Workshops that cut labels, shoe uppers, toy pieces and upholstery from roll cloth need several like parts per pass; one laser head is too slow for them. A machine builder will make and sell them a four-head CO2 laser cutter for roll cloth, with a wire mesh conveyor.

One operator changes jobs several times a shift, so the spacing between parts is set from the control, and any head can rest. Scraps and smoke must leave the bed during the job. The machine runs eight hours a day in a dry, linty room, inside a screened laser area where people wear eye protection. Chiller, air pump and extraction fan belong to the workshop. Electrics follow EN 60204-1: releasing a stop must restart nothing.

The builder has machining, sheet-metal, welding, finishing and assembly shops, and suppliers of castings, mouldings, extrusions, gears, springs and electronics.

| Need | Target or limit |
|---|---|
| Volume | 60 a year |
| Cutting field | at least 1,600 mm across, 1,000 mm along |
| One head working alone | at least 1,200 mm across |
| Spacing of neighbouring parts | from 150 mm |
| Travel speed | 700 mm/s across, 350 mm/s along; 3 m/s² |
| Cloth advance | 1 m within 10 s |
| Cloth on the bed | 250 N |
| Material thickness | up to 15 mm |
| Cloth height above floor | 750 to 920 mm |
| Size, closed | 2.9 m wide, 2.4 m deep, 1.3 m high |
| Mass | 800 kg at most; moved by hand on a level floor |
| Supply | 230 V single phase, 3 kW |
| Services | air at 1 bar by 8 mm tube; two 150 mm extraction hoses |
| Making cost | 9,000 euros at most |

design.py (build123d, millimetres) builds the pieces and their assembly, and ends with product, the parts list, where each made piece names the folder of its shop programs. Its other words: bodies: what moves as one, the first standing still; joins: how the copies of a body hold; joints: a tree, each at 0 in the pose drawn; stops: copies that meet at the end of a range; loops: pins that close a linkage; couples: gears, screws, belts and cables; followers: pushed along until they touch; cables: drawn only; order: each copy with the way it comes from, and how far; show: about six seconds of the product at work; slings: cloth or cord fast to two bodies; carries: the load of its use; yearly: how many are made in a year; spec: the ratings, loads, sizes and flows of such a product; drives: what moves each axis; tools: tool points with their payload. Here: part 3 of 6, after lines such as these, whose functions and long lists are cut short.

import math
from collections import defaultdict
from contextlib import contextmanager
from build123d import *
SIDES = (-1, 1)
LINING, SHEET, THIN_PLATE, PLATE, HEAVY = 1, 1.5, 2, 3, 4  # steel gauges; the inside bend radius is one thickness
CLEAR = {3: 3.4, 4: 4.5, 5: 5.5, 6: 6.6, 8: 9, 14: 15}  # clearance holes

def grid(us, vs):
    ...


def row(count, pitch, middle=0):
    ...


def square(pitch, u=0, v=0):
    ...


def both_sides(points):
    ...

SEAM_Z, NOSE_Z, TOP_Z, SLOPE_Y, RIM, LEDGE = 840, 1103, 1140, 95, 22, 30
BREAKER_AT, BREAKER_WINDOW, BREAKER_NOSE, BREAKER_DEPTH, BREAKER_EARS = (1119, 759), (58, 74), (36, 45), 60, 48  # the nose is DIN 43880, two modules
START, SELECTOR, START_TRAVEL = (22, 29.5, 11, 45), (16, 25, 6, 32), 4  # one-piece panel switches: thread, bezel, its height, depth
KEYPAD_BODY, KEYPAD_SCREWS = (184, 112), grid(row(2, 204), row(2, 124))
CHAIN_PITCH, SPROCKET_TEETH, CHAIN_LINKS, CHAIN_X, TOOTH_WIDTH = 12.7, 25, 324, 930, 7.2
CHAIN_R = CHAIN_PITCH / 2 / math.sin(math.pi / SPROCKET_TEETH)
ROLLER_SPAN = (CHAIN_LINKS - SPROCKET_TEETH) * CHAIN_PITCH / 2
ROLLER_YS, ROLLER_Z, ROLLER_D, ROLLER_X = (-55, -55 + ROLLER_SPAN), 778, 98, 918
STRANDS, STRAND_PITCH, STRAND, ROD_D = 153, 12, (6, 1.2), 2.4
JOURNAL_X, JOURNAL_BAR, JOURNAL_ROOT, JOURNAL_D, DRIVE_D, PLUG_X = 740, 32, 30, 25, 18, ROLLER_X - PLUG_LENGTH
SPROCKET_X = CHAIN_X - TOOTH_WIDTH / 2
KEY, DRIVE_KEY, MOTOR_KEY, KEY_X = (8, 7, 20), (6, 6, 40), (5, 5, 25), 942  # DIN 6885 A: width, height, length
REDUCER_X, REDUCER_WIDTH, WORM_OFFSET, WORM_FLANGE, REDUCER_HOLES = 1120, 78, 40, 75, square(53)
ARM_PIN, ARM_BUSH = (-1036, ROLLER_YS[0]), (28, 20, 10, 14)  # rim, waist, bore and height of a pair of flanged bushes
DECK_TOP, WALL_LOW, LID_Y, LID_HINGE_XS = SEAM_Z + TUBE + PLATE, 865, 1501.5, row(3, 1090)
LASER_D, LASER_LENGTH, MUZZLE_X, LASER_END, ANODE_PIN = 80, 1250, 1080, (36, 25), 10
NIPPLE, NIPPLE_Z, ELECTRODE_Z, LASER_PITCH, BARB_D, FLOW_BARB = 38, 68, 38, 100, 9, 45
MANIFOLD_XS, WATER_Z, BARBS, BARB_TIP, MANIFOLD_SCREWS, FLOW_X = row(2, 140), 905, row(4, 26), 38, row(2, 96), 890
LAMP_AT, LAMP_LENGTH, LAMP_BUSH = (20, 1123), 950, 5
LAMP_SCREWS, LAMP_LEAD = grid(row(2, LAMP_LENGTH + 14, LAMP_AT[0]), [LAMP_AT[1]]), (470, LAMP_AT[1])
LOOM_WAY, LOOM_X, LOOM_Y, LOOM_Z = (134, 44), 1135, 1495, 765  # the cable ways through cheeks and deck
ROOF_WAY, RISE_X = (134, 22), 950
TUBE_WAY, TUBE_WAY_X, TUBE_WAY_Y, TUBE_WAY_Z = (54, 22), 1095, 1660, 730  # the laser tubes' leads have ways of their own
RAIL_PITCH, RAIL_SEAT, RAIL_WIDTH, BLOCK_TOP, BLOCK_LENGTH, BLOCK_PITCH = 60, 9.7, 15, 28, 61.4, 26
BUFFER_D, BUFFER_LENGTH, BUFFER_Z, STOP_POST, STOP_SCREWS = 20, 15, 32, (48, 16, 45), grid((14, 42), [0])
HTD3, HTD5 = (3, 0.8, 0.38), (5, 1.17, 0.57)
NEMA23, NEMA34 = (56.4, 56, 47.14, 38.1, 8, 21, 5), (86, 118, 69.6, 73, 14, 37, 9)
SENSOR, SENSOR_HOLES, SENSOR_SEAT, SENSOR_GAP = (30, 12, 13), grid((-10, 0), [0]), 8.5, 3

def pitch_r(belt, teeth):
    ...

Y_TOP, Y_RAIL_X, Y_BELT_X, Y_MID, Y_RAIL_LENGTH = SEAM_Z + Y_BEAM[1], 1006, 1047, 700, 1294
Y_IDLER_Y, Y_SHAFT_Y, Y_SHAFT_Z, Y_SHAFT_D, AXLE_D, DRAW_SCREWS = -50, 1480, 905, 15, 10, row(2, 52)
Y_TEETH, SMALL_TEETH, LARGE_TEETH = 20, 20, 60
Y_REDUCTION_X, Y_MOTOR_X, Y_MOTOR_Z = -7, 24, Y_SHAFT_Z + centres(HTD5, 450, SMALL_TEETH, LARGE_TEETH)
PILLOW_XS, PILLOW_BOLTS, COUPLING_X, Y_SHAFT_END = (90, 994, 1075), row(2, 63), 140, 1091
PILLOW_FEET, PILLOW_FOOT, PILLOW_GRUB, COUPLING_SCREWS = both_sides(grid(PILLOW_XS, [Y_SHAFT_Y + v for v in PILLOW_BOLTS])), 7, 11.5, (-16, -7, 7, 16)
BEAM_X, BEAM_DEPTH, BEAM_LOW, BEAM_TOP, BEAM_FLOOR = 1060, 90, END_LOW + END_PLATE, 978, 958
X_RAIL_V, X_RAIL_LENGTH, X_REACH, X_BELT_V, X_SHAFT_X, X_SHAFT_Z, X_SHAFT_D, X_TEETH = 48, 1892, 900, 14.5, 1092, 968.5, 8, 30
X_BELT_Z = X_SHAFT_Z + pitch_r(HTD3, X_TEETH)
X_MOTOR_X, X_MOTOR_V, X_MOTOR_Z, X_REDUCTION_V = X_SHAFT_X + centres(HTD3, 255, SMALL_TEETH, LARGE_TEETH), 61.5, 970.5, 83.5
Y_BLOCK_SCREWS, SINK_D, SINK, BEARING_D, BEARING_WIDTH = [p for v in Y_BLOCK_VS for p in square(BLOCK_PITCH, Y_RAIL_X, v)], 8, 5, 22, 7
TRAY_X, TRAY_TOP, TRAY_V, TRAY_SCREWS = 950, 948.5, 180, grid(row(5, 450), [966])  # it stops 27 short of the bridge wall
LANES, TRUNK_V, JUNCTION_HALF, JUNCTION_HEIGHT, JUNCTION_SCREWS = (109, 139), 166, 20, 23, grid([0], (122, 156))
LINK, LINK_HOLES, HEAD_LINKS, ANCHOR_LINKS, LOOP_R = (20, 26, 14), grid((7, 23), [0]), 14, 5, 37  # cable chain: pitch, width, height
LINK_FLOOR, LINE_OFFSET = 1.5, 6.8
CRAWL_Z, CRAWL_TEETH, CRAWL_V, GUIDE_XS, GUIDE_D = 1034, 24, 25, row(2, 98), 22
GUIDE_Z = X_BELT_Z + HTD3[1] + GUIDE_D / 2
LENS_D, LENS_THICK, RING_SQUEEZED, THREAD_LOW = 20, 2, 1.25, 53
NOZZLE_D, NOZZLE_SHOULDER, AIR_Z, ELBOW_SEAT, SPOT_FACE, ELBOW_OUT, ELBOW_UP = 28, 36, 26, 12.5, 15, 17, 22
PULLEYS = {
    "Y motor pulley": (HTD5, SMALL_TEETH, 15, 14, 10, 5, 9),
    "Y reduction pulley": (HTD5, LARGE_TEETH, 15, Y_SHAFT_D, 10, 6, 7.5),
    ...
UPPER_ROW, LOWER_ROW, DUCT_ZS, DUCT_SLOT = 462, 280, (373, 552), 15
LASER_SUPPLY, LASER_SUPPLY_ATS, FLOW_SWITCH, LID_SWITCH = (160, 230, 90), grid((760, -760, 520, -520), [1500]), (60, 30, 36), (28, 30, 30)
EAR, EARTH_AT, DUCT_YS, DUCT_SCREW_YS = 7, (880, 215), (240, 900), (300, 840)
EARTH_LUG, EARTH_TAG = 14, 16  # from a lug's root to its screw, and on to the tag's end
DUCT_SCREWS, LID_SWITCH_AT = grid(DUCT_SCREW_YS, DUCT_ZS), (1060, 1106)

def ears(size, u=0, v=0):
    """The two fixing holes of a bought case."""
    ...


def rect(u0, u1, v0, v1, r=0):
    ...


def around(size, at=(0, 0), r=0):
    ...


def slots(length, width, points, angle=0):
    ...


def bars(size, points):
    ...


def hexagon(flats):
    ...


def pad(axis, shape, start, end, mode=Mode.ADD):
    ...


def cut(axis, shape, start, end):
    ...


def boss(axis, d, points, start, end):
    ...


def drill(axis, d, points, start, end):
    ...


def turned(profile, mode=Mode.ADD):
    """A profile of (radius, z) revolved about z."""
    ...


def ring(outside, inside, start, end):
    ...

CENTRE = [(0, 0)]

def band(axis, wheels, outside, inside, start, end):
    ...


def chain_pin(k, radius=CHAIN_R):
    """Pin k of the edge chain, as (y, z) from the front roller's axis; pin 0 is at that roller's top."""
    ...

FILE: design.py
def make_mesh_belt():
    with BuildPart() as strand:
        band("X", [(y, 0, ROLLER_D / 2) for y in (0, ROLLER_SPAN)], STRAND[1], 0, -STRAND[0] / 2, STRAND[0] / 2)
    with BuildPart() as rod:
        boss("X", ROD_D, CENTRE, 7.5 - CHAIN_X, CHAIN_X - 7.5)
    rod_r = ROLLER_D / 2 + STRAND[1] + ROD_D / 2 + 0.02
    return Compound([Pos(x, 0, 0) * strand.part for x in row(STRANDS, STRAND_PITCH)] + [Pos(0, *chain_pin(k, rod_r)) * rod.part for k in range(0, CHAIN_LINKS, 2)])


def make_edge_chain():  # its links are drawn where it wraps the sprockets
    with BuildPart() as piece:
        pins = [k + end for end in (0, CHAIN_LINKS // 2) for k in range(-16, 4)]
        for side in SIDES:
            band("X", [(y, 0, CHAIN_R) for y in (0, ROLLER_SPAN)], 4.5, 4.5, side * 3.9, side * 5.6)
            for k in pins[::2]:
                a, b = Vector(chain_pin(k)), Vector(chain_pin(k + 1))
                pad("X", slots(23.5, 11, [(a + b) / 2], math.degrees(math.atan2(b.Y - a.Y, b.X - a.X))), side * 5.6, side * 7.2)
        for d, half in ((4.45, 7.5), (8.5, 3.9)):  # pins and rollers
            boss("X", d, [chain_pin(k) for k in pins], -half, half)
    return piece.part


def hub_keyway(d, key, start, end):
    drill("Z", d, CENTRE, start, end)
    cut("Z", rect(0, d / 2 + key[1] / 2 - 0.2, -key[0] / 2, key[0] / 2), start, end)


def make_sprocket():
    with BuildPart() as piece:
        boss("Z", 106, CENTRE, 0, TOOTH_WIDTH)
        with BuildSketch() as gaps:
            with PolarLocations(CHAIN_R, SPROCKET_TEETH):
                Circle(4.3)
                Polygon((-1.5, -4), (5, -6.5), (5, 6.5), (-1.5, 4), align=None)
        extrude(amount=TOOTH_WIDTH, mode=Mode.SUBTRACT)
        boss("Z", 52, CENTRE, 0, 28)
        hub_keyway(JOURNAL_D, KEY, 0, 28)
        drill("X", 6, [(0, KEY_X - SPROCKET_X)], 0, 26)
    return piece.part


def make_reducer_case():  # the output runs along z, the worm along x
    with BuildPart() as piece:
        half = REDUCER_WIDTH / 2
        pad("Z", rect(-50, 50, -50, 71, 10), -half, half)
        boss("X", 56, [(WORM_OFFSET, 0)], 45, WORM_FLANGE)
        pad("X", around((86, 86), (WORM_OFFSET, 0), 6), WORM_FLANGE - 12, WORM_FLANGE)
        drill("Z", 30.1, CENTRE, -half, half)
        drill("Z", 66, CENTRE, -12.1, 12.1)
        drill("X", 24.1, [(WORM_OFFSET, 0)], -40.1, WORM_FLANGE)
        drill("X", NEMA34[3] + 0.1, [(WORM_OFFSET, 0)], WORM_FLANGE - 3, WORM_FLANGE)
        drill("X", 6, square(NEMA34[2], WORM_OFFSET), WORM_FLANGE - 12, WORM_FLANGE)
        drill("Z", 6, REDUCER_HOLES, half - 12, half)
    return piece.part


def make_reducer_wheel():
    with BuildPart() as piece:
        boss("Z", 30, CENTRE, -REDUCER_WIDTH / 2, REDUCER_WIDTH / 2)
        boss("Z", 62, CENTRE, -12, 12)
        hub_keyway(DRIVE_D, DRIVE_KEY, -REDUCER_WIDTH, REDUCER_WIDTH)
    return piece.part


def make_reducer_worm():  # z = 0 is the motor's face
    with BuildPart() as piece:
        turned([(0, 3), (12, 3), (12, 44), (8.5, 44), (8.5, WORM_FLANGE + 40), (0, WORM_FLANGE + 40)])
        hub_keyway(NEMA34[4], MOTOR_KEY, 3, NEMA34[5] + 0.1)
    return piece.part


def make_arm_bush():
    with BuildPart() as piece:
        rim, waist, hole, height = ARM_BUSH
        ring(waist, hole, 0, height / 2)
        ring(rim, hole, HEAVY / 2, height / 2)
    return piece.part


def make_arm_sleeve():
    with BuildPart() as piece:
        ring(ARM_BUSH[2], 6.2, 0, ARM_BUSH[3])
    return piece.part


# Guides, motors and belt drives
def rail_holes(length, middle=0):
    return row(int((length - 12) // RAIL_PITCH) + 1, RAIL_PITCH, middle)


def rail_section(play=0):
    return both_sides([(7.5 + play, 0), (7.5 + play, 6.8), (5.5 + play, 8.7), (5.5 + play, 10.2), (7.5 + play, 12), (7.5 + play, 15 + play)])


def profile_rail(length):
    with BuildPart() as piece:
        pad("X", rail_section(), -length / 2, length / 2)
        drill("Z", CLEAR[4], grid(rail_holes(length), [0]), 0, RAIL_SEAT)
        drill("Z", 7.5, grid(rail_holes(length), [0]), RAIL_SEAT, 15)
    return piece.part


def make_y_rail():
    return profile_rail(Y_RAIL_LENGTH)


def make_x_rail():
    return profile_rail(X_RAIL_LENGTH)


def make_rail_block():
    with BuildPart() as piece:
        pad("X", rect(-17, 17, 4.3, BLOCK_TOP), -19.7, 19.7)
        pad("X", rect(-16.5, 16.5, 4.3, BLOCK_TOP - 1.2), -BLOCK_LENGTH / 2, BLOCK_LENGTH / 2)
        cut("X", rail_section(0.1), -BLOCK_LENGTH, BLOCK_LENGTH)
        drill("Z", 4, square(BLOCK_PITCH), BLOCK_TOP - 6, BLOCK_TOP)
    return piece.part


def make_end_buffer():
    with BuildPart() as piece:
        turned([(0, -6), (3, -6), (3, 0), (BUFFER_D / 2, 0), (BUFFER_D / 2, BUFFER_LENGTH, 2), (0, BUFFER_LENGTH)])
    return piece.part

def make_pulley(name):  # z = 0 is the middle of the belt; the hub, if any, is at +z
    with BuildPart() as piece:
        belt, teeth, width, hole, hub, screw, tip = PULLEYS[name]
        r, half = pitch_r(belt, teeth) - belt[2], width / 2 + 0.75
        with BuildSketch():
            Circle(r)
            with PolarLocations(r, teeth):
                Rectangle(0.8 * belt[0], 0.6 * belt[0], mode=Mode.SUBTRACT)  # flat-bottomed grooves
        extrude(amount=half, both=True)
        for side in SIDES:
            boss("Z", 2 * r + 5, CENTRE, side * half, side * (width / 2 + 2))
        if hub:
            boss("Z", hole + 14, CENTRE, half, width / 2 + 2 + hub)
        drill("Z", hole, CENTRE, -width, width + hub)
        if tip > hole / 2:
            hub_keyway(hole, MOTOR_KEY, -width, width + hub)
        for axis in pulley_screws(name):
            drill(axis, screw, [(0, pulley_screw_z(name))], 0, r + hub)
    return piece.part


def pulley_screws(name):
    """One set screw on a flat or key, two on a round shaft, none in an idler."""
    _, _, _, hole, _, screw, tip = PULLEYS[name]
    return "" if not screw else "XY" if tip == hole / 2 else "X"


def pulley_screw_z(name):
    _, _, width, _, hub, _, _ = PULLEYS[name]
    return width / 2 + 2 + hub / 2 if hub else 0


def make_y_idler_sleeve():
    with BuildPart() as piece:
        ring(15.9, AXLE_D, -15.8, 15.8)
    return piece.part


def make_guide_roller():
    with BuildPart() as piece:
        turned([(4.05, -9.5), (12.5, -9.5), (12.5, -8.25), (GUIDE_D / 2, -8.25), (GUIDE_D / 2, 8.25), (12.5, 8.25), (12.5, 9.5), (4.05, 9.5)])
    return piece.part


def make_guide_roller_sleeve():
    with BuildPart() as piece:
        ring(8, 5.1, X_BELT_V - CRAWL_V, CRAWL_V - X_BELT_V)
    return piece.part


def timing_belt(axis, belt, width, wheels):  # wheels: (u, v, teeth)
    with BuildPart() as piece:
        band(axis, [(u, v, pitch_r(belt, teeth)) for u, v, teeth in wheels], belt[1], belt[2], -width / 2, width / 2)
    return piece.part


def make_y_belt():  # each cut end lies in a clamp of its own; drawn closed
    return timing_belt("X", HTD5, 25, [(y, Y_SHAFT_Z, Y_TEETH) for y in (Y_IDLER_Y, Y_SHAFT_Y)])


def make_y_reduction_belt():
    return timing_belt("X", HTD5, 15, [(Y_SHAFT_Y, Y_SHAFT_Z, LARGE_TEETH), (Y_SHAFT_Y, Y_MOTOR_Z, SMALL_TEETH)])


def make_x_belt():  # its cut ends lie in head 4's two clamps; drawn closed
    return timing_belt("Y", HTD3, 15, [(side * X_SHAFT_X, X_SHAFT_Z, X_TEETH) for side in SIDES])


def make_x_reduction_belt():
    return timing_belt("Y", HTD3, 15, [(X_SHAFT_X, X_SHAFT_Z, LARGE_TEETH), (X_MOTOR_X, X_MOTOR_Z, SMALL_TEETH)])


def make_x_belt_loop():  # the stretch of the X belt that rises over a head's pulley and travels with it; the straight run is drawn on below it
    with BuildPart() as piece:
        guides = [(x, GUIDE_Z, X_BELT_Z - GUIDE_Z) for x in GUIDE_XS]
        ends = [(side * X_SHAFT_X, X_SHAFT_Z, X_BELT_Z - X_SHAFT_Z) for side in SIDES]
        band("Y", [ends[0], guides[0], (0, CRAWL_Z, pitch_r(HTD3, CRAWL_TEETH)), guides[1], ends[1]], HTD3[1], HTD3[2], -7.5, 7.5)
        pad("Y", rect(*GUIDE_XS, X_BELT_Z + HTD3[1] + 0.02, TOP_Z), -8, 8, Mode.INTERSECT)
    return piece.part


def make_pillow_block():  # the shaft runs along z, the foot lies toward -y
    with BuildPart() as piece:
        height = Y_SHAFT_Z - DECK_TOP
        pad("Z", rect(-40, 40, -height, PILLOW_FOOT - height), -8, 8)
        pad("Z", rect(-21, 21, -height, 0), -8, 8)
        boss("Z", 42, CENTRE, -8, 8)
        drill("Z", 22.1, CENTRE, -8, 8)
        drill("Y", 7, grid(PILLOW_BOLTS, [0]), -height, 0)
    return piece.part


def make_pillow_inner_ring():
    with BuildPart() as piece:
        ring(22, Y_SHAFT_D, -6, 15)
        drill("X", 4, [(0, PILLOW_GRUB)], 0, 11)
    return piece.part


def make_shaft_coupling():
    with BuildPart() as piece:
        ring(32, Y_SHAFT_D, -22, 22)
        drill("X", 6, grid([0], COUPLING_SCREWS), 0, 16)
    return piece.part


def make_bearing_inner_ring():
    with BuildPart() as piece:
        ring(12.5, X_SHAFT_D, 0, BEARING_WIDTH)
    return piece.part


def make_bearing_outer_ring():
    with BuildPart() as piece:
        ring(22, 12.7, 0.3, BEARING_WIDTH - 0.3)
        ring(22, 18.5, 0, BEARING_WIDTH)
    return piece.part


def chain_links(count):  # the end of a cable chain, from its mouth at x = 0 along +x
    with BuildPart() as piece:
        pitch, width, height = LINK
        joints = [pitch * (k + 1.5) for k in range(count - 1)]
        pad("X", both_sides([(width / 2, 0), (width / 2, height), (width / 2 - 2, height), (width / 2 - 2, LINK_FLOOR)]), 0, count * pitch)
        pad("Z", bars((13, width), grid([x + pitch / 2 for x in joints[:-1]], [0])), height - LINK_FLOOR, height)
        cut("Y", bars((2, height), grid(joints, [height])), -width, width)
        drill("Z", CLEAR[3], LINK_HOLES, 0, LINK_FLOOR)
    return piece.part


def make_chain_head_end():
    return chain_links(HEAD_LINKS)


def make_chain_anchor_end():
    return chain_links(ANCHOR_LINKS)


# Light, air and water
def make_laser_tube():  # fires from z = 0 toward -z
    with BuildPart() as piece:
        half = [(0, 0), (LASER_END[0] / 2, 0), (LASER_END[0] / 2, LASER_END[1]), (23, LASER_END[1]), (23, 85), (LASER_D / 2, 110)]
        turned(half + [(r, LASER_LENGTH - z) for r, z in reversed(half)])
        turned(rect(13, LASER_D / 2 - 2.5, 115, LASER_LENGTH - 115), Mode.SUBTRACT)  # the gas jacket round the cooled bore
        boss("Y", BARB_D, [(0, NIPPLE_Z)], 0, NIPPLE)  # water leaves at the top, and takes the air with it
        boss("Y", BARB_D, [(0, LASER_LENGTH - NIPPLE_Z)], -NIPPLE, 0)
        boss("Y", 4, [(0, ELECTRODE_Z)], -NIPPLE, 0)
        boss("Z", 4, CENTRE, LASER_LENGTH, LASER_LENGTH + ANODE_PIN)
    return piece.part


def make_anode_boot():  # stretched over the tube's end at z = 0, and tight on the 6 mm lead
    with BuildPart() as piece:
        r, skirt = LASER_END[0] / 2 - 0.5, 1 - LASER_END[1]
        turned([(r, skirt), (r + 3, skirt), (r + 3, 4), (7, ANODE_PIN + 6), (5, 45), (3, 45), (3, 0), (r, 0)])
    return piece.part


def make_mirror():
    with BuildPart() as piece:
        boss("Z", 25, CENTRE, 0, 3)
    return piece.part


def make_lens():
    with BuildPart() as piece:
        boss("Z", LENS_D, CENTRE, 0, LENS_THICK)
    return piece.part


def make_lens_ring():
    with BuildPart() as piece:
        Torus(9.25, 0.75)
    return piece.part


def make_air_elbow():  # its seat is z = 0, the hose goes in from +x
    with BuildPart() as piece:
        boss("Z", 6, CENTRE, -5, 0)
        pad("Z", hexagon(12), 0, 6)
        boss("Z", 13, CENTRE, 6, ELBOW_OUT)
        boss("X", 15, [(0, ELBOW_OUT)], -7.5, ELBOW_UP)
        drill("X", 8.1, [(0, ELBOW_OUT)], -2, ELBOW_UP)
        drill("Z", 3, CENTRE, -5, ELBOW_OUT)
    return piece.part


def make_air_manifold():
    with BuildPart() as piece:
        pad("Z", rect(-JUNCTION_HALF, JUNCTION_HALF, BEAM_DEPTH + 6, TRAY_V - 5, 2), 0, LINK[2])
        drill("Z", CLEAR[3], JUNCTION_SCREWS, 0, LINK[2])
        for side, v in [(side, LANES[lane] - LINE_OFFSET) for side in SIDES for lane in (0, 1)] + [(-1, TRUNK_V)]:
            drill("X", 8.1, [(v, LINK[2] / 2)], 0, side * JUNCTION_HALF)
    return piece.part


def make_junction_box():
    with BuildPart() as piece:
        pad("Z", rect(-JUNCTION_HALF, JUNCTION_HALF, BEAM_DEPTH + 6, TRAY_V - 5, 2), 0, JUNCTION_HEIGHT)
        drill("Z", CLEAR[3], JUNCTION_SCREWS, 0, JUNCTION_HEIGHT)
    return piece.part


def make_water_manifold():  # its back is z = 0; the chiller's hose goes on at -z
    with BuildPart() as piece:
        pad("Z", around((110, 22), r=2), 0, 22)
        boss("Z", BARB_D, grid(BARBS, [0]), 22, BARB_TIP)
        boss("Z", 12, CENTRE, -28, 0)
        drill("Z", 6, grid(BARBS, [0]), 14, BARB_TIP)
        drill("Z", 8, CENTRE, -28, 14)
        drill("X", 9, [(0, 15)], -46, 46)
        drill("Z", 5, grid(MANIFOLD_SCREWS, [0]), 0, 8)
    return piece.part


def make_hose_clip():  # drawn as one with the end of the hose that it squeezes onto a barb
    with BuildPart() as piece:
        ring(13, BARB_D, -11, 0)
        ring(15, BARB_D, -10, -3)
        pad("Z", rect(7, 12, -3, 3), -10, -3)
    return piece.part


# Bought electrics
def make_cased_unit(size):  # a case on z = 0, with a fixing ear above and below
    with BuildPart() as piece:
        width, height, depth = size
        pad("Z", around(size, r=2), 0, depth)
        pad("Z", around((min(width, 24), height + 2 * EAR + 10), r=2), 0, THIN_PLATE)
        drill("Z", CLEAR[4], ears(size), 0, THIN_PLATE)
        if height > 80:
            cut("Z", bars((0.6 * width, 3), grid([0], row(6, 9))), depth - 1, depth)  # louvres
    return piece.part


def make_flow_switch():
    with BuildPart() as piece:
        add(make_cased_unit(FLOW_SWITCH))
        boss("X", BARB_D, [(0, WATER_Z - DECK_TOP)], -FLOW_BARB, FLOW_BARB)
        drill("X", 6, [(0, WATER_Z - DECK_TOP)], -FLOW_BARB, FLOW_BARB)
    return piece.part


def edge_trim(way, t):  # a rubber channel laid round a cable way
    with BuildPart() as piece:
        pad("Z", around([size + 10 for size in way], r=15), -1.5, t + 1.5)
        cut("Z", around([size + 12 for size in way]), 0, t)
        pad("Z", around(way, r=10), 0, t)
        cut("Z", around([size - 3 for size in way], r=8.5), -1.5, t + 1.5)
    return piece.part


def make_cheek_grommet():
    return edge_trim(LOOM_WAY, HEAVY)


def make_deck_grommet():
    return edge_trim(LOOM_WAY, PLATE)


def make_roof_grommet():
    return edge_trim(ROOF_WAY, LINING)


def make_short_cheek_grommet():
    return edge_trim(TUBE_WAY, HEAVY)


def make_short_deck_grommet():
    return edge_trim(TUBE_WAY, PLATE)


def make_short_roof_grommet():
    return edge_trim(TUBE_WAY, LINING)


def make_lid_switch():
    with BuildPart() as piece:
        add(make_cased_unit(LID_SWITCH))
        drill("X", 6.1, [(0, 24)], -5, LID_SWITCH[0])
    return piece.part


def make_lid_switch_plunger():  # pressed in by 2 under the shut lid
    with BuildPart() as piece:
        boss("X", 6, [(0, 24)], 0, TOP_Z - SHEET - LID_SWITCH_AT[1])
    return piece.part


def make_wire_duct():
    with BuildPart() as piece:
        pad("X", both_sides([(15, 0), (15, 40), (13.5, 40), (13.5, THIN_PLATE)]), *DUCT_YS)
        cut("Y", bars((8, 40), grid(range(DUCT_YS[0] + DUCT_SLOT, DUCT_YS[1], DUCT_SLOT), [26])), -15, 15)
        drill("Z", CLEAR[4], grid(DUCT_SCREW_YS, [0]), 0, THIN_PLATE)
    return piece.part


def make_earth_tag():
    with BuildPart() as piece:
        pad("Z", rect(-5, 5, -5, EARTH_TAG, 3), 0, 1)
        drill("Z", 4.3, CENTRE, 0, 1)
    return piece.part


def make_breaker():
    with BuildPart() as piece:
        pad("Z", around((36, 76)), 0, 48)
        pad("Z", around(BREAKER_NOSE), 48, 62)
        pad("Z", around((BREAKER_EARS + 12, 35)), 0, THIN_PLATE)
        drill("Z", CLEAR[4], grid(row(2, BREAKER_EARS), [0]), 0, THIN_PLATE)
    return piece.part


def make_breaker_toggle():
    with BuildPart() as piece:
        pad("Z", rect(-16, 16, -18, -6, 2), 62, 70)
    return piece.part


def make_panel_switch(switch):  # the panel's face is z = 0; the terminals are at the inner end
    with BuildPart() as piece:
        d, bezel, height, depth = switch
        body = [(0, -depth), (d / 2 - 1, -depth), (d / 2 - 1, -14), (d / 2, -14), (d / 2, 0)]
        turned([*body, (bezel / 2, 0), (bezel / 2, height - 1.5), (bezel / 2 - 1.5, height), (d / 2, height), (d / 2, 1), (0, 1)])
    return piece.part


def make_panel_nut(switch):
    with BuildPart() as piece:
        pad("Z", hexagon(switch[0] + 4), -SHEET - 5, -SHEET)
        drill("Z", switch[0], CENTRE, -SHEET - 5, 0)
    return piece.part


def make_start_button_head():
    with BuildPart() as piece:
        boss("Z", START[0] - 0.3, CENTRE, 1 + START_TRAVEL, START[2])
    return piece.part


def make_laser_switch_knob():
    with BuildPart() as piece:
        d, bezel, height, _ = SELECTOR
        turned([(0, 1), (d / 2 - 0.15, 1), (d / 2 - 0.15, height + 0.3), (bezel / 2 - 1, height + 0.3), (bezel / 2 - 2, height + 5), (0, height + 5)])
        pad("Z", around((7, bezel - 4), r=3), height + 5, 18)
    return piece.part


def make_keypad():
    with BuildPart() as piece:
        pad("Z", around((224, 144), r=6), 0, 8)
        pad("Z", around(KEYPAD_BODY), -22, 0)
        cut("Z", rect(-90, 10, -20, 52, 2), 7.2, 8)  # the display
        pad("Z", bars((16, 14), grid(row(3, 24, 62), row(4, 24, 8)) + grid(row(4, 25, -40), [-44])), 8, 8.8)
        drill("Z", 3, KEYPAD_SCREWS, 0, 6)
    return piece.part


def make_proximity_switch():  # senses steel that passes over its top at the +x end
    with BuildPart() as piece:
        pad("Z", around(SENSOR, r=1), 0, SENSOR[2])
        drill("Z", 3.2, SENSOR_HOLES, 0, SENSOR[2])
        drill("Z", 6, SENSOR_HOLES, SENSOR_SEAT, SENSOR[2])
    return piece.part


def make_strip_lamp():
    with BuildPart() as piece:
        pad("X", [(-11, 0), (11, 0), (11, 30, 10), (-11, 30, 10)], -LAMP_LENGTH / 2, LAMP_LENGTH / 2)
        pad("Z", around((LAMP_LENGTH + 4 * EAR, 14), r=3), 0, THIN_PLATE)
        drill("Z", CLEAR[4], grid(row(2, LAMP_LENGTH + 2 * EAR), [0]), 0, THIN_PLATE)
        boss("Z", 9, [(LAMP_LEAD[0] - LAMP_AT[0], 0)], -LAMP_BUSH, 0)  # the lead's bush, through the wall
    return piece.part


def make_gland():
    with BuildPart() as piece:
        ring(20, 12, -10, 0)
        turned([(6, 0), (13, 0), (13, 20, 5), (6, 20)])
    return piece.part


def make_gland_nut():
    with BuildPart() as piece:
        pad("Z", hexagon(26), -SHEET - 6, -SHEET)
        drill("Z", 20, CENTRE, -10, 0)
    return piece.part


# NEMA 23 stepper, as sold
NEMA23_S = 56.4  # side of the square flange
NEMA23_L = 56  # body length behind the flange's face
NEMA23_P = 47.14  # pitch of the four screw holes
NEMA23_HOLE = 5.1  # screw hole: thread's diameter (NEMA 8 to 17, tapped) or through hole (23, 34)
NEMA23_DEEP = 5  # depth of the screw hole
NEMA23_PILOT = 38.1  # centring boss's diameter
NEMA23_PH = 1.6  # centring boss's height
NEMA23_D = 8  # shaft diameter
NEMA23_SL = 21  # shaft's length from the flange's face
NEMA23_FLAT = 7.5  # from the flat, or the keyway's floor, to the shaft's far side; equal to D if round
NEMA23_CUT = 8  # width of the flat or keyway
NEMA23_CL = 15  # length of the flat or keyway from the shaft's end
NEMA23_FRONT = 5  # front end cap's thickness
NEMA23_REAR = 14  # rear end cap's thickness
NEMA23_CH = 4  # chamfer of the four corners
NEMA23_HEAD = 4.8  # room cut in the corners for screw heads, radius; 0 if the holes are tapped
NEMA23_WIRE = 1.5  # lead's outer diameter


def nema23_helper(top, tall):
    """A length of the body behind the flange, with room for the screw heads."""
    with BuildPart() as block:
        with Locations((0, 0, top - tall / 2)):
            Box(NEMA23_S, NEMA23_S, tall)
        chamfer(block.edges().filter_by(Axis.Z), NEMA23_CH)
        if NEMA23_HEAD:
            for a in (45, 135, 225, 315):
                with Locations(Location((0, 0, 0), (0, 0, a)) * Location((NEMA23_P * 0.7071, 0, top - tall / 2))):
                    Cylinder(NEMA23_HEAD, tall, mode=Mode.SUBTRACT)
                    Box(NEMA23_S, 2 * NEMA23_HEAD, tall, align=(Align.MIN, Align.CENTER, Align.CENTER), mode=Mode.SUBTRACT)
    return block.part


def make_nema23_caps():
    with BuildPart() as caps:
        with Locations((0, 0, -NEMA23_FRONT / 2)):
            Box(NEMA23_S, NEMA23_S, NEMA23_FRONT)
        chamfer(caps.edges().filter_by(Axis.Z), NEMA23_CH)
        with Locations((0, 0, NEMA23_PH / 2)):
            Cylinder(NEMA23_PILOT / 2, NEMA23_PH)
        with Locations((0, 0, NEMA23_PH)):
            Hole(NEMA23_D / 2 + 0.1, NEMA23_PH + NEMA23_FRONT - 1)
            CounterBoreHole(NEMA23_D / 2 + 0.1, NEMA23_D * 0.9, 0.6, NEMA23_PH + 1)  # shallow recess in front of the bearing
        with Locations(*[(x, y, 0) for x in (-NEMA23_P / 2, NEMA23_P / 2) for y in (-NEMA23_P / 2, NEMA23_P / 2)]):
            Hole(NEMA23_HOLE / 2, NEMA23_DEEP)
        add(nema23_helper(NEMA23_REAR - NEMA23_L, NEMA23_REAR))
        with Locations((0, -NEMA23_S / 2, NEMA23_REAR * 0.6 - NEMA23_L)):
            Box(4 * NEMA23_WIRE + 1.5, 4, NEMA23_WIRE + 1.5, mode=Mode.SUBTRACT)  # where the leads come out
        if not NEMA23_HEAD:
            with Locations(*[(x, y, -NEMA23_L + 0.6) for x in (-NEMA23_P / 2, NEMA23_P / 2) for y in (-NEMA23_P / 2, NEMA23_P / 2)]):
                Cylinder((NEMA23_S - NEMA23_P) / 4, 1.2, mode=Mode.SUBTRACT)  # the case screws' heads lie in these
    return caps.part


def make_nema23_stator():
    return nema23_helper(-NEMA23_FRONT, NEMA23_L - NEMA23_FRONT - NEMA23_REAR)


def make_nema23_shaft():
    low = 1.2 - NEMA23_FRONT
    with BuildPart() as shaft:
        with Locations((0, 0, (NEMA23_SL + low) / 2)):
            Cylinder(NEMA23_D / 2, NEMA23_SL - low)
        chamfer(shaft.edges().group_by(Axis.Z)[-1], 0.06 * NEMA23_D)
        if NEMA23_FLAT < NEMA23_D:
            with Locations((0, NEMA23_FLAT - NEMA23_D / 2, NEMA23_SL - NEMA23_CL / 2)):
                Box(NEMA23_CUT, NEMA23_D, NEMA23_CL, align=(Align.CENTER, Align.MIN, Align.CENTER), mode=Mode.SUBTRACT)
    return shaft.part


def make_nema23_leads():
    with BuildPart() as leads:  # the first 12 mm of about 300
        with Locations(*[Location((k * NEMA23_WIRE * 1.05, -NEMA23_S / 2 - 5, NEMA23_REAR * 0.6 - NEMA23_L), (90, 0, 0)) for k in (-1.5, -0.5, 0.5, 1.5)]):
            Cylinder(NEMA23_WIRE / 2, 14)
    return leads.part


# NEMA 34 stepper, as sold
NEMA34_S = 86  # side of the square flange
NEMA34_L = 118  # body length behind the flange's face
NEMA34_P = 69.6  # pitch of the four screw holes
NEMA34_HOLE = 6.5  # screw hole: thread's diameter (NEMA 8 to 17, tapped) or through hole (23, 34)
NEMA34_DEEP = 9  # depth of the screw hole
NEMA34_PILOT = 73  # centring boss's diameter
NEMA34_PH = 2  # centring boss's height
NEMA34_D = 14  # shaft diameter
NEMA34_SL = 37  # shaft's length from the flange's face
NEMA34_FLAT = 11  # from the flat, or the keyway's floor, to the shaft's far side; equal to D if round
NEMA34_CUT = 5  # width of the flat or keyway
NEMA34_CL = 25  # length of the flat or keyway from the shaft's end
NEMA34_FRONT = 9  # front end cap's thickness
NEMA34_REAR = 20  # rear end cap's thickness
NEMA34_CH = 6  # chamfer of the four corners
NEMA34_HEAD = 7  # room cut in the corners for screw heads, radius; 0 if the holes are tapped
NEMA34_WIRE = 2  # lead's outer diameter


def nema34_helper(top, tall):
    """A length of the body behind the flange, with room for the screw heads."""
    with BuildPart() as block:
        with Locations((0, 0, top - tall / 2)):
            Box(NEMA34_S, NEMA34_S, tall)
        chamfer(block.edges().filter_by(Axis.Z), NEMA34_CH)
        if NEMA34_HEAD:
            for a in (45, 135, 225, 315):
                with Locations(Location((0, 0, 0), (0, 0, a)) * Location((NEMA34_P * 0.7071, 0, top - tall / 2))):
                    Cylinder(NEMA34_HEAD, tall, mode=Mode.SUBTRACT)
                    Box(NEMA34_S, 2 * NEMA34_HEAD, tall, align=(Align.MIN, Align.CENTER, Align.CENTER), mode=Mode.SUBTRACT)
    return block.part


def make_nema34_caps():
    with BuildPart() as caps:
        with Locations((0, 0, -NEMA34_FRONT / 2)):
            Box(NEMA34_S, NEMA34_S, NEMA34_FRONT)
        chamfer(caps.edges().filter_by(Axis.Z), NEMA34_CH)
        with Locations((0, 0, NEMA34_PH / 2)):
            Cylinder(NEMA34_PILOT / 2, NEMA34_PH)
        with Locations((0, 0, NEMA34_PH)):
            Hole(NEMA34_D / 2 + 0.1, NEMA34_PH + NEMA34_FRONT - 1)
            CounterBoreHole(NEMA34_D / 2 + 0.1, NEMA34_D * 0.9, 0.6, NEMA34_PH + 1)  # shallow recess in front of the bearing
        with Locations(*[(x, y, 0) for x in (-NEMA34_P / 2, NEMA34_P / 2) for y in (-NEMA34_P / 2, NEMA34_P / 2)]):
            Hole(NEMA34_HOLE / 2, NEMA34_DEEP)
        add(nema34_helper(NEMA34_REAR - NEMA34_L, NEMA34_REAR))
        with Locations((0, -NEMA34_S / 2, NEMA34_REAR * 0.6 - NEMA34_L)):
            Box(4 * NEMA34_WIRE + 1.5, 4, NEMA34_WIRE + 1.5, mode=Mode.SUBTRACT)  # where the leads come out
        if not NEMA34_HEAD:
            with Locations(*[(x, y, -NEMA34_L + 0.6) for x in (-NEMA34_P / 2, NEMA34_P / 2) for y in (-NEMA34_P / 2, NEMA34_P / 2)]):
                Cylinder((NEMA34_S - NEMA34_P) / 4, 1.2, mode=Mode.SUBTRACT)  # the case screws' heads lie in these
    return caps.part


def make_nema34_stator():
    return nema34_helper(-NEMA34_FRONT, NEMA34_L - NEMA34_FRONT - NEMA34_REAR)


def make_nema34_shaft():
    low = 1.2 - NEMA34_FRONT
    with BuildPart() as shaft:
        with Locations((0, 0, (NEMA34_SL + low) / 2)):
            Cylinder(NEMA34_D / 2, NEMA34_SL - low)
        chamfer(shaft.edges().group_by(Axis.Z)[-1], 0.06 * NEMA34_D)
        if NEMA34_FLAT < NEMA34_D:
            with Locations((0, NEMA34_FLAT - NEMA34_D / 2, NEMA34_SL - NEMA34_CL / 2)):
                Box(NEMA34_CUT, NEMA34_D, NEMA34_CL, align=(Align.CENTER, Align.MIN, Align.CENTER), mode=Mode.SUBTRACT)
    return shaft.part


def make_nema34_leads():
    with BuildPart() as leads:  # the first 12 mm of about 300
        with Locations(*[Location((k * NEMA34_WIRE * 1.05, -NEMA34_S / 2 - 5, NEMA34_REAR * 0.6 - NEMA34_L), (90, 0, 0)) for k in (-1.5, -0.5, 0.5, 1.5)]):
            Cylinder(NEMA34_WIRE / 2, 14)
    return leads.part


# Flanged bearing unit UCFL205, as sold
UCFL_A = 130  # length of the flange
UCFL_W = 68  # width of the flange
UCFL_E = 99  # bolt spacing
UCFL_HOLE = 16  # bolt hole
UCFL_G = 14  # flange thickness
UCFL_HUB = 27  # height of the housing
UCFL_I = 16  # height of the bearing's middle
UCFL_BORE = 25  # shaft diameter
UCFL_SEAT = 52  # ball seat of the insert
UCFL_B = 34.1  # inner ring's length
UCFL_SHORT = 14.3  # inner ring from the middle to its short end
UCFL_BO = 17  # insert's outer ring width
UCFL_RIM = 33.7  # inner ring's outside
UCFL_GRUB = 6  # two grub screws, 120 degrees apart
UCFL_KEY = 3  # hexagon key for them
UCFL_END = 5  # grub screws from the long end


def make_ucfl_housing():
    with BuildPart() as housing:
        with BuildSketch():
            Circle(UCFL_W / 2)
            with Locations((-UCFL_E / 2, 0), (UCFL_E / 2, 0)):
                Circle((UCFL_A - UCFL_E) / 2)
            make_hull()
        extrude(amount=UCFL_G)
        fillet(housing.edges().group_by(Axis.Z)[-1], 1.5)
        with Locations((0, 0, UCFL_G)):
            Cone(UCFL_W / 2 - 2, 0.46 * UCFL_W, UCFL_HUB - UCFL_G, align=(Align.CENTER, Align.CENTER, Align.MIN))
        with Locations(Pos(0, 0, (UCFL_G + UCFL_HUB) / 2 + 1) * Rot(0, 0, -50) * Rot(0, 90, 0)):  # the grease nipple
            Cylinder(3.5, UCFL_W / 2 + 4, align=(Align.CENTER, Align.CENTER, Align.MIN))
            Cylinder(2.2, UCFL_W / 2 + 8, align=(Align.CENTER, Align.CENTER, Align.MIN))
        with Locations((0, 0, UCFL_I)):
            Sphere(UCFL_SEAT / 2 + 0.05, mode=Mode.SUBTRACT)  # the insert swivels in this seat
        with Locations((0, 0, UCFL_I / 2)):
            Box(UCFL_SEAT + 0.1, UCFL_BO + 0.6, UCFL_I, mode=Mode.SUBTRACT)  # the insert goes in here, turned on edge
        Cylinder(0.43 * UCFL_W, 0.7 * UCFL_G, mode=Mode.SUBTRACT)  # the back is hollow
        with Locations((-UCFL_E / 2, 0), (UCFL_E / 2, 0)):
            Cylinder(UCFL_HOLE / 2, 3 * UCFL_G, mode=Mode.SUBTRACT)
    return housing.part


def make_ucfl_outer_ring():
    with BuildPart() as ring:
        Sphere(UCFL_SEAT / 2)
        Cylinder(UCFL_SEAT, UCFL_BO, mode=Mode.INTERSECT)
        Cylinder(UCFL_RIM / 2 + 0.05, UCFL_BO, mode=Mode.SUBTRACT)
        with Locations((0, 0, -UCFL_BO / 2), (0, 0, UCFL_BO / 2)):
            Cylinder(0.2 * UCFL_RIM + 0.3 * UCFL_SEAT, 2.4, mode=Mode.SUBTRACT)  # the seals lie a little deep
    return Pos(0, 0, UCFL_I) * ring.part


def make_ucfl_inner_ring():
    with BuildPart() as ring:
        Cylinder(UCFL_RIM / 2, UCFL_B, align=(Align.CENTER, Align.CENTER, Align.MIN))
        chamfer(ring.edges().filter_by(GeomType.CIRCLE), 0.6)
        Cylinder(UCFL_BORE / 2, 3 * UCFL_B, mode=Mode.SUBTRACT)
        for turn in (-100, 20):
            side = Pos(0, 0, UCFL_B - UCFL_END) * Rot(0, 0, turn) * Pos(UCFL_RIM / 2, 0, 0) * Rot(0, 90, 0)
            with Locations(side):
                Cylinder(UCFL_GRUB / 2, 1.6, mode=Mode.SUBTRACT)  # a grub screw, just under the surface
            with BuildSketch(Plane(side)):
                RegularPolygon(UCFL_KEY / math.sqrt(3), 6)
            extrude(amount=-3, mode=Mode.SUBTRACT)
    return Pos(0, 0, UCFL_I - UCFL_SHORT) * ring.part


# Heavy swivel castor, as sold
SWIVEL_D = 100  # wheel diameter
SWIVEL_W = 38  # tread width
SWIVEL_H = 128  # total height, floor to plate top
SWIVEL_PL = 100  # plate length
SWIVEL_PW = 85  # plate width
SWIVEL_PT = 5  # plate thickness
SWIVEL_HX = 80  # bolt holes apart, along the plate's length
SWIVEL_HY = 60  # bolt holes apart, along its width
SWIVEL_HOLE = 9  # bolt hole
SWIVEL_OFF = 38  # axle behind the swivel axis
SWIVEL_HUB = 44  # hub length, between the fork's legs
SWIVEL_AXLE = 12  # axle bolt
SWIVEL_T = 4  # fork sheet thickness
SWIVEL_RACE = 64  # diameter of the swivel bearing
SWIVEL_RH = 10  # height of the swivel bearing


def make_swivel_plate():
    with BuildPart() as plate:
        with Locations((0, 0, -SWIVEL_PT / 2)):
            Box(SWIVEL_PL, SWIVEL_PW, SWIVEL_PT)
        fillet(plate.edges().filter_by(Axis.Z), 2.5 * SWIVEL_PT)
        with GridLocations(SWIVEL_HX, SWIVEL_HY, 2, 2):
            Hole(SWIVEL_HOLE / 2)
        with Locations((0, 0, -SWIVEL_PT)):  # upper ball race
            Cone(0.36 * SWIVEL_RACE, 0.46 * SWIVEL_RACE, 0.45 * SWIVEL_RH, rotation=(180, 0, 0), align=(Align.CENTER, Align.CENTER, Align.MIN))
        floor = SWIVEL_PT + SWIVEL_RH + SWIVEL_T
        with Locations((0, 0, -floor / 2 - 0.2)):  # king pin, riveted under the fork
            Cylinder(SWIVEL_AXLE / 2 + 1, floor + 0.4 - SWIVEL_PT)
        with Locations((0, 0, -floor - 0.2)):
            Cone(0.8 * SWIVEL_AXLE + 1, 0.6 * SWIVEL_AXLE, 0.3 * SWIVEL_AXLE, rotation=(180, 0, 0), align=(Align.CENTER, Align.CENTER, Align.MIN))
        Cylinder(0.8 * SWIVEL_AXLE, SWIVEL_PT, mode=Mode.SUBTRACT)  # the pin's head lies sunk in the plate
    return plate.part


def make_swivel_fork():
    top, axle = -SWIVEL_PT - SWIVEL_RH, SWIVEL_D / 2 - SWIVEL_H
    with BuildPart() as fork:
        with BuildSketch(Plane.YZ):  # bent sheet: a crown and two legs
            with Locations((0, top - SWIVEL_H)):
                RectangleRounded(SWIVEL_HUB + 2 * SWIVEL_T, 2 * SWIVEL_H, 2.5 * SWIVEL_T)
                RectangleRounded(SWIVEL_HUB, 2 * SWIVEL_H - 2 * SWIVEL_T, 1.5 * SWIVEL_T, mode=Mode.SUBTRACT)
        extrude(amount=2 * SWIVEL_D, both=True)
        with BuildSketch(Plane.XZ):  # outline from the side
            with Locations((-SWIVEL_OFF, axle)):
                Circle(1.3 * SWIVEL_AXLE)
            with Locations((0, top - SWIVEL_RH / 2)):
                Rectangle(SWIVEL_RACE, SWIVEL_RH)
            make_hull()
        extrude(amount=SWIVEL_D, both=True, mode=Mode.INTERSECT)
        with Locations((0, 0, top)):  # lower ball race
            Cone(SWIVEL_RACE / 2, 0.46 * SWIVEL_RACE, 0.5 * SWIVEL_RH, align=(Align.CENTER, Align.CENTER, Align.MIN))
        with Locations((0, 0, top)):
            Cylinder(SWIVEL_AXLE / 2 + 1.1, 3 * SWIVEL_RH, mode=Mode.SUBTRACT)
        with Locations(Location((-SWIVEL_OFF, 0, axle), (90, 0, 0))):
            Cylinder(SWIVEL_AXLE / 2, SWIVEL_HUB + 2 * SWIVEL_T + 1.6 * SWIVEL_AXLE)
        for side in (-1, 1):  # bolt head and nut
            with BuildSketch(Plane((-SWIVEL_OFF, side * (SWIVEL_HUB / 2 + SWIVEL_T), axle), (1, 0, 0), (0, side, 0))):
                RegularPolygon(0.8 * SWIVEL_AXLE, 6, major_radius=False)
            extrude(amount=0.65 * SWIVEL_AXLE)
    return fork.part


def make_swivel_wheel():
    with BuildPart() as wheel:
        with Locations(Location((-SWIVEL_OFF, 0, SWIVEL_D / 2 - SWIVEL_H), (90, 0, 0))):
            Cylinder(SWIVEL_D / 2, SWIVEL_W)
        fillet(wheel.edges().filter_by(GeomType.CIRCLE), 0.16 * SWIVEL_W)
        for side in (-1, 1):
            with Locations(Location((-SWIVEL_OFF, side * SWIVEL_W / 2, SWIVEL_D / 2 - SWIVEL_H), (90, 0, 0))):
                Cylinder(0.38 * SWIVEL_D, 0.06 * SWIVEL_W, mode=Mode.SUBTRACT)  # the rim lies in from the tread
                Cylinder(0.33 * SWIVEL_D, 0.6 * SWIVEL_W, mode=Mode.SUBTRACT)
        with Locations(Location((-SWIVEL_OFF, 0, SWIVEL_D / 2 - SWIVEL_H), (90, 0, 0))):
            Cylinder(0.9 * SWIVEL_AXLE + 2, SWIVEL_HUB - 0.4)
            Cylinder(SWIVEL_AXLE / 2 + 0.1, 2 * SWIVEL_HUB, mode=Mode.SUBTRACT)
    return wheel.part


# 24 V supply, as sold
SUPPLY24_L = 129  # length
SUPPLY24_W = 97  # width
SUPPLY24_H = 30  # height
SUPPLY24_HOLES = [[-52.5, -38.5], [-52.5, 38.5], [52.5, -38.5], [52.5, 38.5]]  # threaded holes in the base, x and y
SUPPLY24_THREAD = 3  # their thread
SUPPLY24_SCREW_IN = 2  # how deep a screw may enter the base
SUPPLY24_ENDS = 7  # screw terminals
SUPPLY24_PITCH = 9.5  # terminals, centre to centre
SUPPLY24_STEP = 17  # length of the terminals' end
SUPPLY24_VENTS = [12, 10]  # ventilation holes along and across
SUPPLY24_VENT_X = -8.5  # middle of the ventilation holes
SUPPLY24_FAN = []  # fan diameter; none if it cools by itself


def make_supply24_supply():
    edge = SUPPLY24_L / 2 - SUPPLY24_STEP  # the cover ends here, the terminals begin
    side = -SUPPLY24_W / 2 + 3 + SUPPLY24_ENDS * SUPPLY24_PITCH / 2  # middle of the terminals
    low = Align.CENTER, Align.CENTER, Align.MIN
    with BuildPart() as supply:
        with Locations((-SUPPLY24_STEP / 2, 0, 0)):
            Box(SUPPLY24_L - SUPPLY24_STEP, SUPPLY24_W, SUPPLY24_H, align=low)
        Box(SUPPLY24_L, SUPPLY24_W, 1.5, align=low)
        with Locations((edge + SUPPLY24_STEP / 2 - 1, side, 0)):
            Box(SUPPLY24_STEP - 2, SUPPLY24_ENDS * SUPPLY24_PITCH + 1.5, SUPPLY24_H - 13, align=low)
        with Locations(*[(edge + SUPPLY24_STEP / 2 - 1, side + (k - SUPPLY24_ENDS / 2) * SUPPLY24_PITCH, 0) for k in range(SUPPLY24_ENDS + 1)]):
            Box(SUPPLY24_STEP - 2, 1.5, SUPPLY24_H - 5, align=low)
        with Locations(*[(edge + SUPPLY24_STEP / 2, side + (k + 0.5 - SUPPLY24_ENDS / 2) * SUPPLY24_PITCH, SUPPLY24_H - 13) for k in range(SUPPLY24_ENDS)]):
            Cylinder(SUPPLY24_PITCH * 0.35, 2.5, align=low)  # terminal screws
        with Locations(*[(edge + SUPPLY24_STEP / 2, side + (k + 0.5 - SUPPLY24_ENDS / 2) * SUPPLY24_PITCH, SUPPLY24_H - 10.5) for k in range(SUPPLY24_ENDS)]):
            Box(SUPPLY24_PITCH * 0.6, 1, 1.6, mode=Mode.SUBTRACT)
        with Locations(Location((edge, SUPPLY24_W / 2 - 5, SUPPLY24_H / 2), (0, 90, 0))):
            Cylinder(2.5, 4, align=low)  # trims the output voltage
        with Locations((SUPPLY24_VENT_X, 0, SUPPLY24_H)):
            with GridLocations(8, 8, *SUPPLY24_VENTS):
                Cylinder(2.5, 2, mode=Mode.SUBTRACT)
        for fan in SUPPLY24_FAN:
            with BuildSketch(Plane.XY.offset(SUPPLY24_H)):
                with Locations((-SUPPLY24_L / 2 + fan / 2 + 8, 0)):
                    for r in (1, 0.78, 0.56):
                        Circle(r * fan / 2)
                        Circle(r * fan / 2 - 4, mode=Mode.SUBTRACT)
                    Rectangle(fan, 3, mode=Mode.SUBTRACT)
                    Rectangle(3, fan, mode=Mode.SUBTRACT)
            extrude(amount=-1, mode=Mode.SUBTRACT)
        with Locations(*[(x, y, 0) for x, y in SUPPLY24_HOLES]):
            Cylinder(SUPPLY24_THREAD / 2, SUPPLY24_SCREW_IN, align=low, mode=Mode.SUBTRACT)
    return supply.part


def make_supply24_terminal_cover():
    edge = SUPPLY24_L / 2 - SUPPLY24_STEP
    with BuildPart() as cover:
        with Locations((edge + 0.3, -SUPPLY24_W / 2 + 3 + SUPPLY24_ENDS * SUPPLY24_PITCH / 2, SUPPLY24_H - 0.5)):
            Box(SUPPLY24_STEP - 0.3, SUPPLY24_ENDS * SUPPLY24_PITCH + 1.5, 1.2, align=(Align.MIN, Align.CENTER, Align.MAX))
        with Locations((SUPPLY24_L / 2, -SUPPLY24_W / 2 + 3 + SUPPLY24_ENDS * SUPPLY24_PITCH / 2, SUPPLY24_H - 0.5)):
            Box(1.2, SUPPLY24_ENDS * SUPPLY24_PITCH + 1.5, 7, align=(Align.MAX, Align.CENTER, Align.MAX))
    return cover.part


# 48 V supply, as sold
SUPPLY48_L = 225  # length
SUPPLY48_W = 124  # width
SUPPLY48_H = 41  # height
SUPPLY48_HOLES = [[-75.0, -25.0], [-75.0, 25.0], [75.0, -25.0], [75.0, 25.0]]  # threaded holes in the base, x and y
SUPPLY48_THREAD = 4  # their thread
SUPPLY48_SCREW_IN = 4  # how deep a screw may enter the base
SUPPLY48_ENDS = 9  # screw terminals
SUPPLY48_PITCH = 9.5  # terminals, centre to centre
SUPPLY48_STEP = 17  # length of the terminals' end
SUPPLY48_VENTS = [15, 13]  # ventilation holes along and across
SUPPLY48_VENT_X = 26.5  # middle of the ventilation holes
SUPPLY48_FAN = [60]  # fan diameter; none if it cools by itself

def make_supply48_supply():
    edge = SUPPLY48_L / 2 - SUPPLY48_STEP  # the cover ends here, the terminals begin
    side = -SUPPLY48_W / 2 + 3 + SUPPLY48_ENDS * SUPPLY48_PITCH / 2  # middle of the terminals
    low = Align.CENTER, Align.CENTER, Align.MIN
    with BuildPart() as supply:
        with Locations((-SUPPLY48_STEP / 2, 0, 0)):
            Box(SUPPLY48_L - SUPPLY48_STEP, SUPPLY48_W, SUPPLY48_H, align=low)
        Box(SUPPLY48_L, SUPPLY48_W, 1.5, align=low)
        with Locations((edge + SUPPLY48_STEP / 2 - 1, side, 0)):
            Box(SUPPLY48_STEP - 2, SUPPLY48_ENDS * SUPPLY48_PITCH + 1.5, SUPPLY48_H - 13, align=low)
        with Locations(*[(edge + SUPPLY48_STEP / 2 - 1, side + (k - SUPPLY48_ENDS / 2) * SUPPLY48_PITCH, 0) for k in range(SUPPLY48_ENDS + 1)]):
            Box(SUPPLY48_STEP - 2, 1.5, SUPPLY48_H - 5, align=low)
        with Locations(*[(edge + SUPPLY48_STEP / 2, side + (k + 0.5 - SUPPLY48_ENDS / 2) * SUPPLY48_PITCH, SUPPLY48_H - 13) for k in range(SUPPLY48_ENDS)]):
            Cylinder(SUPPLY48_PITCH * 0.35, 2.5, align=low)  # terminal screws
        with Locations(*[(edge + SUPPLY48_STEP / 2, side + (k + 0.5 - SUPPLY48_ENDS / 2) * SUPPLY48_PITCH, SUPPLY48_H - 10.5) for k in range(SUPPLY48_ENDS)]):
            Box(SUPPLY48_PITCH * 0.6, 1, 1.6, mode=Mode.SUBTRACT)
        with Locations(Location((edge, SUPPLY48_W / 2 - 5, SUPPLY48_H / 2), (0, 90, 0))):
            Cylinder(2.5, 4, align=low)  # trims the output voltage
        with Locations((SUPPLY48_VENT_X, 0, SUPPLY48_H)):
            with GridLocations(8, 8, *SUPPLY48_VENTS):
                Cylinder(2.5, 2, mode=Mode.SUBTRACT)
        for fan in SUPPLY48_FAN:
            with BuildSketch(Plane.XY.offset(SUPPLY48_H)):
                with Locations((-SUPPLY48_L / 2 + fan / 2 + 8, 0)):
                    for r in (1, 0.78, 0.56):
                        Circle(r * fan / 2)
                        Circle(r * fan / 2 - 4, mode=Mode.SUBTRACT)
                    Rectangle(fan, 3, mode=Mode.SUBTRACT)
                    Rectangle(3, fan, mode=Mode.SUBTRACT)
            extrude(amount=-1, mode=Mode.SUBTRACT)
        with Locations(*[(x, y, 0) for x, y in SUPPLY48_HOLES]):
            Cylinder(SUPPLY48_THREAD / 2, SUPPLY48_SCREW_IN, align=low, mode=Mode.SUBTRACT)
    return supply.part


def make_supply48_terminal_cover():
    edge = SUPPLY48_L / 2 - SUPPLY48_STEP
    with BuildPart() as cover:
        with Locations((edge + 0.3, -SUPPLY48_W / 2 + 3 + SUPPLY48_ENDS * SUPPLY48_PITCH / 2, SUPPLY48_H - 0.5)):
            Box(SUPPLY48_STEP - 0.3, SUPPLY48_ENDS * SUPPLY48_PITCH + 1.5, 1.2, align=(Align.MIN, Align.CENTER, Align.MAX))
        with Locations((SUPPLY48_L / 2, -SUPPLY48_W / 2 + 3 + SUPPLY48_ENDS * SUPPLY48_PITCH / 2, SUPPLY48_H - 0.5)):
            Box(1.2, SUPPLY48_ENDS * SUPPLY48_PITCH + 1.5, 7, align=(Align.MAX, Align.CENTER, Align.MAX))
    return cover.part


# Emergency stop button, as sold
ESTOP_D = 22  # threaded body in the hole
ESTOP_COLLAR = 29.5  # collar diameter
ESTOP_COLLAR_H = 11  # collar height
ESTOP_HEAD = 40  # mushroom head diameter
ESTOP_HEAD_H = 19  # head height
ESTOP_RISE = 39  # head's top above the panel, without a key
ESTOP_TRAVEL = 5  # travel to the latch
ESTOP_KEY_D = 0  # lock barrel in the head, 0 for twist release
ESTOP_PANEL = 2  # panel thickness that it is drawn for
ESTOP_MAX_PANEL = 5  # thickest panel
ESTOP_NUT = 29  # fixing ring diameter
ESTOP_NUT_H = 6  # fixing ring height
ESTOP_DEEP = 47  # depth behind the panel's front, without solder tabs
ESTOP_BLOCK_W = 10  # width of one contact block
ESTOP_BLOCK_L = 38  # length of the contact blocks
ESTOP_BLOCKS = 2  # contact blocks side by side
ESTOP_SCREW = 5.5  # head of a terminal screw, turned from behind (0: solder tabs)
ESTOP_TERM_W = 0  # solder tab's width (0: screw terminals)
ESTOP_TERM_T = 0  # solder tab's thickness
ESTOP_TERM_L = 0  # solder tab's length


def make_estop_body():
    with BuildPart() as body:
        Cylinder(ESTOP_COLLAR / 2, ESTOP_COLLAR_H, align=(Align.CENTER, Align.CENTER, Align.MIN))
        fillet(body.edges().group_by(Axis.Z)[-1], 1.2)
        Cylinder(ESTOP_D / 2, ESTOP_MAX_PANEL + ESTOP_NUT_H + 2, rotation=(180, 0, 0), align=(Align.CENTER, Align.CENTER, Align.MIN))
        with Locations((0, 0, ESTOP_COLLAR_H)):
            Cylinder(0.41 * ESTOP_D + 0.15, 2 * ESTOP_TRAVEL + 2, mode=Mode.SUBTRACT)  # the head's stem slides here
    return body.part


def make_estop_head():
    with BuildPart() as head:
        with Locations((0, 0, ESTOP_RISE - ESTOP_HEAD_H / 2)):
            Cylinder(ESTOP_HEAD / 2, ESTOP_HEAD_H)
        fillet(head.edges().group_by(Axis.Z)[-1], 0.5 * ESTOP_HEAD_H)
        fillet(head.edges().group_by(Axis.Z)[0], 1.5)
        with Locations((0, 0, ESTOP_COLLAR_H - 0.8)):
            Cylinder(0.41 * ESTOP_D, ESTOP_RISE - ESTOP_COLLAR_H - 2, align=(Align.CENTER, Align.CENTER, Align.MIN))
        if ESTOP_KEY_D:
            with Locations((0, 0, ESTOP_RISE - 1)):
                Cylinder(ESTOP_KEY_D / 2, 5, align=(Align.CENTER, Align.CENTER, Align.MIN))
            with Locations((0, 0, ESTOP_RISE + 4)):
                Box(2, 0.55 * ESTOP_KEY_D, 6, mode=Mode.SUBTRACT)  # keyway
        else:
            with BuildSketch(Plane.XY.offset(ESTOP_RISE)):  # arrows that show the way to turn
                for a in (0, 120, 240):
                    SlotArc(CenterArc((0, 0), 0.19 * ESTOP_HEAD, a, 60), 0.035 * ESTOP_HEAD)
                    with Locations(Location((0.19 * ESTOP_HEAD * math.cos(math.radians(a)), 0.19 * ESTOP_HEAD * math.sin(math.radians(a)), 0), (0, 0, a + 30))):
                        RegularPolygon(0.07 * ESTOP_HEAD, 3)
            extrude(amount=-0.7, mode=Mode.SUBTRACT)
    return head.part


def make_estop_nut():
    with BuildPart() as nut:
        with Locations((0, 0, -ESTOP_PANEL - ESTOP_NUT_H / 2)):
            Cylinder(ESTOP_NUT / 2, ESTOP_NUT_H)
            with PolarLocations(ESTOP_NUT / 2, 12):
                Cylinder(0.05 * ESTOP_NUT, ESTOP_NUT_H, mode=Mode.SUBTRACT)
            Cylinder(ESTOP_D / 2, ESTOP_NUT_H, mode=Mode.SUBTRACT)
    return nut.part


def make_estop_contacts():
    top = -ESTOP_MAX_PANEL - ESTOP_NUT_H - 2
    with BuildPart() as contacts:
        with Locations((0, 0, top - 3)):
            Box(ESTOP_COLLAR, ESTOP_COLLAR, 6)  # coupling on the body's end
        fillet(contacts.edges().filter_by(Axis.Z), 2)
        with Locations((0, 0, (top - 6 - ESTOP_DEEP) / 2)):
            with GridLocations(ESTOP_BLOCK_W, 0, ESTOP_BLOCKS, 1):
                Box(ESTOP_BLOCK_W - 0.3, ESTOP_BLOCK_L, ESTOP_DEEP + top - 6)
        if ESTOP_SCREW:
            with GridLocations(ESTOP_BLOCK_W, ESTOP_BLOCK_L, ESTOP_BLOCKS, 2):
                with Locations((0, 0, 8 - ESTOP_DEEP)):
                    Box(4.5, 12, 4.5, mode=Mode.SUBTRACT)  # the wire goes in at the block's end
            with GridLocations(ESTOP_BLOCK_W, ESTOP_BLOCK_L - 10, ESTOP_BLOCKS, 2):
                with Locations((0, 0, -ESTOP_DEEP)):
                    Cylinder(ESTOP_SCREW / 2 + 0.5, 6, mode=Mode.SUBTRACT)
                with Locations((0, 0, 2.2 - ESTOP_DEEP)):
                    Cylinder(ESTOP_SCREW / 2, 2.4)  # terminal screw, sunk
                with Locations((0, 0, 1 - ESTOP_DEEP)):
                    Box(ESTOP_SCREW, 1, 1.6, mode=Mode.SUBTRACT)
        else:
            with Locations((0, 0, -ESTOP_DEEP - ESTOP_TERM_L / 2)):
                with GridLocations(ESTOP_BLOCK_W, ESTOP_BLOCK_L - 1.6 * ESTOP_TERM_W, ESTOP_BLOCKS, 2):
                    Box(ESTOP_TERM_W, ESTOP_TERM_T, ESTOP_TERM_L)
    return contacts.part


# Key switch, as sold
KEYSWITCH_BEZEL = 30  # bezel diameter
KEYSWITCH_RIM = 9  # bezel height above the panel
KEYSWITCH_FACE = 19  # diameter of the turning part in the bezel
KEYSWITCH_TALL = 42  # highest point above the panel
KEYSWITCH_DRAWN = 45
KEYSWITCH_PANEL = 2  # panel thickness that the nut is drawn for
KEYSWITCH_BLOCKS = 1  # contact blocks, side by side
KEYSWITCH_DEPTH = 45  # depth behind the panel's front, without wires


def make_keyswitch_head():
    with BuildPart() as head:
        with Locations((0, 0, KEYSWITCH_RIM / 2)):
            Cylinder(KEYSWITCH_BEZEL / 2, KEYSWITCH_RIM)
        chamfer(head.edges().group_by(Axis.Z)[-1], 1.5)
        with Locations((0, 0, -8)):
            Cylinder(11, 16)  # M22 barrel through the panel
        with Locations((0, 11.5, -0.4 * KEYSWITCH_PANEL)):
            Box(3, 2.4, 0.8 * KEYSWITCH_PANEL)  # lug that sits in the hole's notch
        with Locations((0, 0, KEYSWITCH_RIM / 2 + 1)):
            Cylinder(KEYSWITCH_FACE / 2 + 0.15, KEYSWITCH_RIM - 2, mode=Mode.SUBTRACT)  # pocket for the turning part
        with Locations((0, 0, -9)):
            Cylinder(8, 14, mode=Mode.SUBTRACT)
    return head.part


def make_keyswitch_nut():
    with BuildPart() as nut:
        with Locations((0, 0, -KEYSWITCH_PANEL - 2.5)):
            Cylinder(14.3, 5)
            Cylinder(11, 5, mode=Mode.SUBTRACT)
            with PolarLocations(14.6, 12):
                Cylinder(1.2, 5, mode=Mode.SUBTRACT)  # grips for the ring spanner
    return nut.part


def make_keyswitch_lock():
    with BuildPart() as lock:
        with Locations((0, 0, KEYSWITCH_RIM / 2 + 1.75)):
            Cylinder(KEYSWITCH_FACE / 2, KEYSWITCH_RIM - 0.5)
        chamfer(lock.edges().group_by(Axis.Z)[-1], 0.6)
        with Locations((0, 0, (KEYSWITCH_RIM + KEYSWITCH_TALL) / 2 - 6)):
            Box(2, 8, KEYSWITCH_TALL - KEYSWITCH_RIM - 12)  # the key's blade
        with BuildSketch(Plane.YZ):
            with Locations((0, KEYSWITCH_TALL - 10)):
                RectangleRounded(24, 20, 7)
            with Locations((0, KEYSWITCH_TALL - 5)):
                Circle(2.5, mode=Mode.SUBTRACT)  # for a key ring
        extrude(amount=1, both=True)
    return lock.part.rotate(Axis.Z, KEYSWITCH_DRAWN)
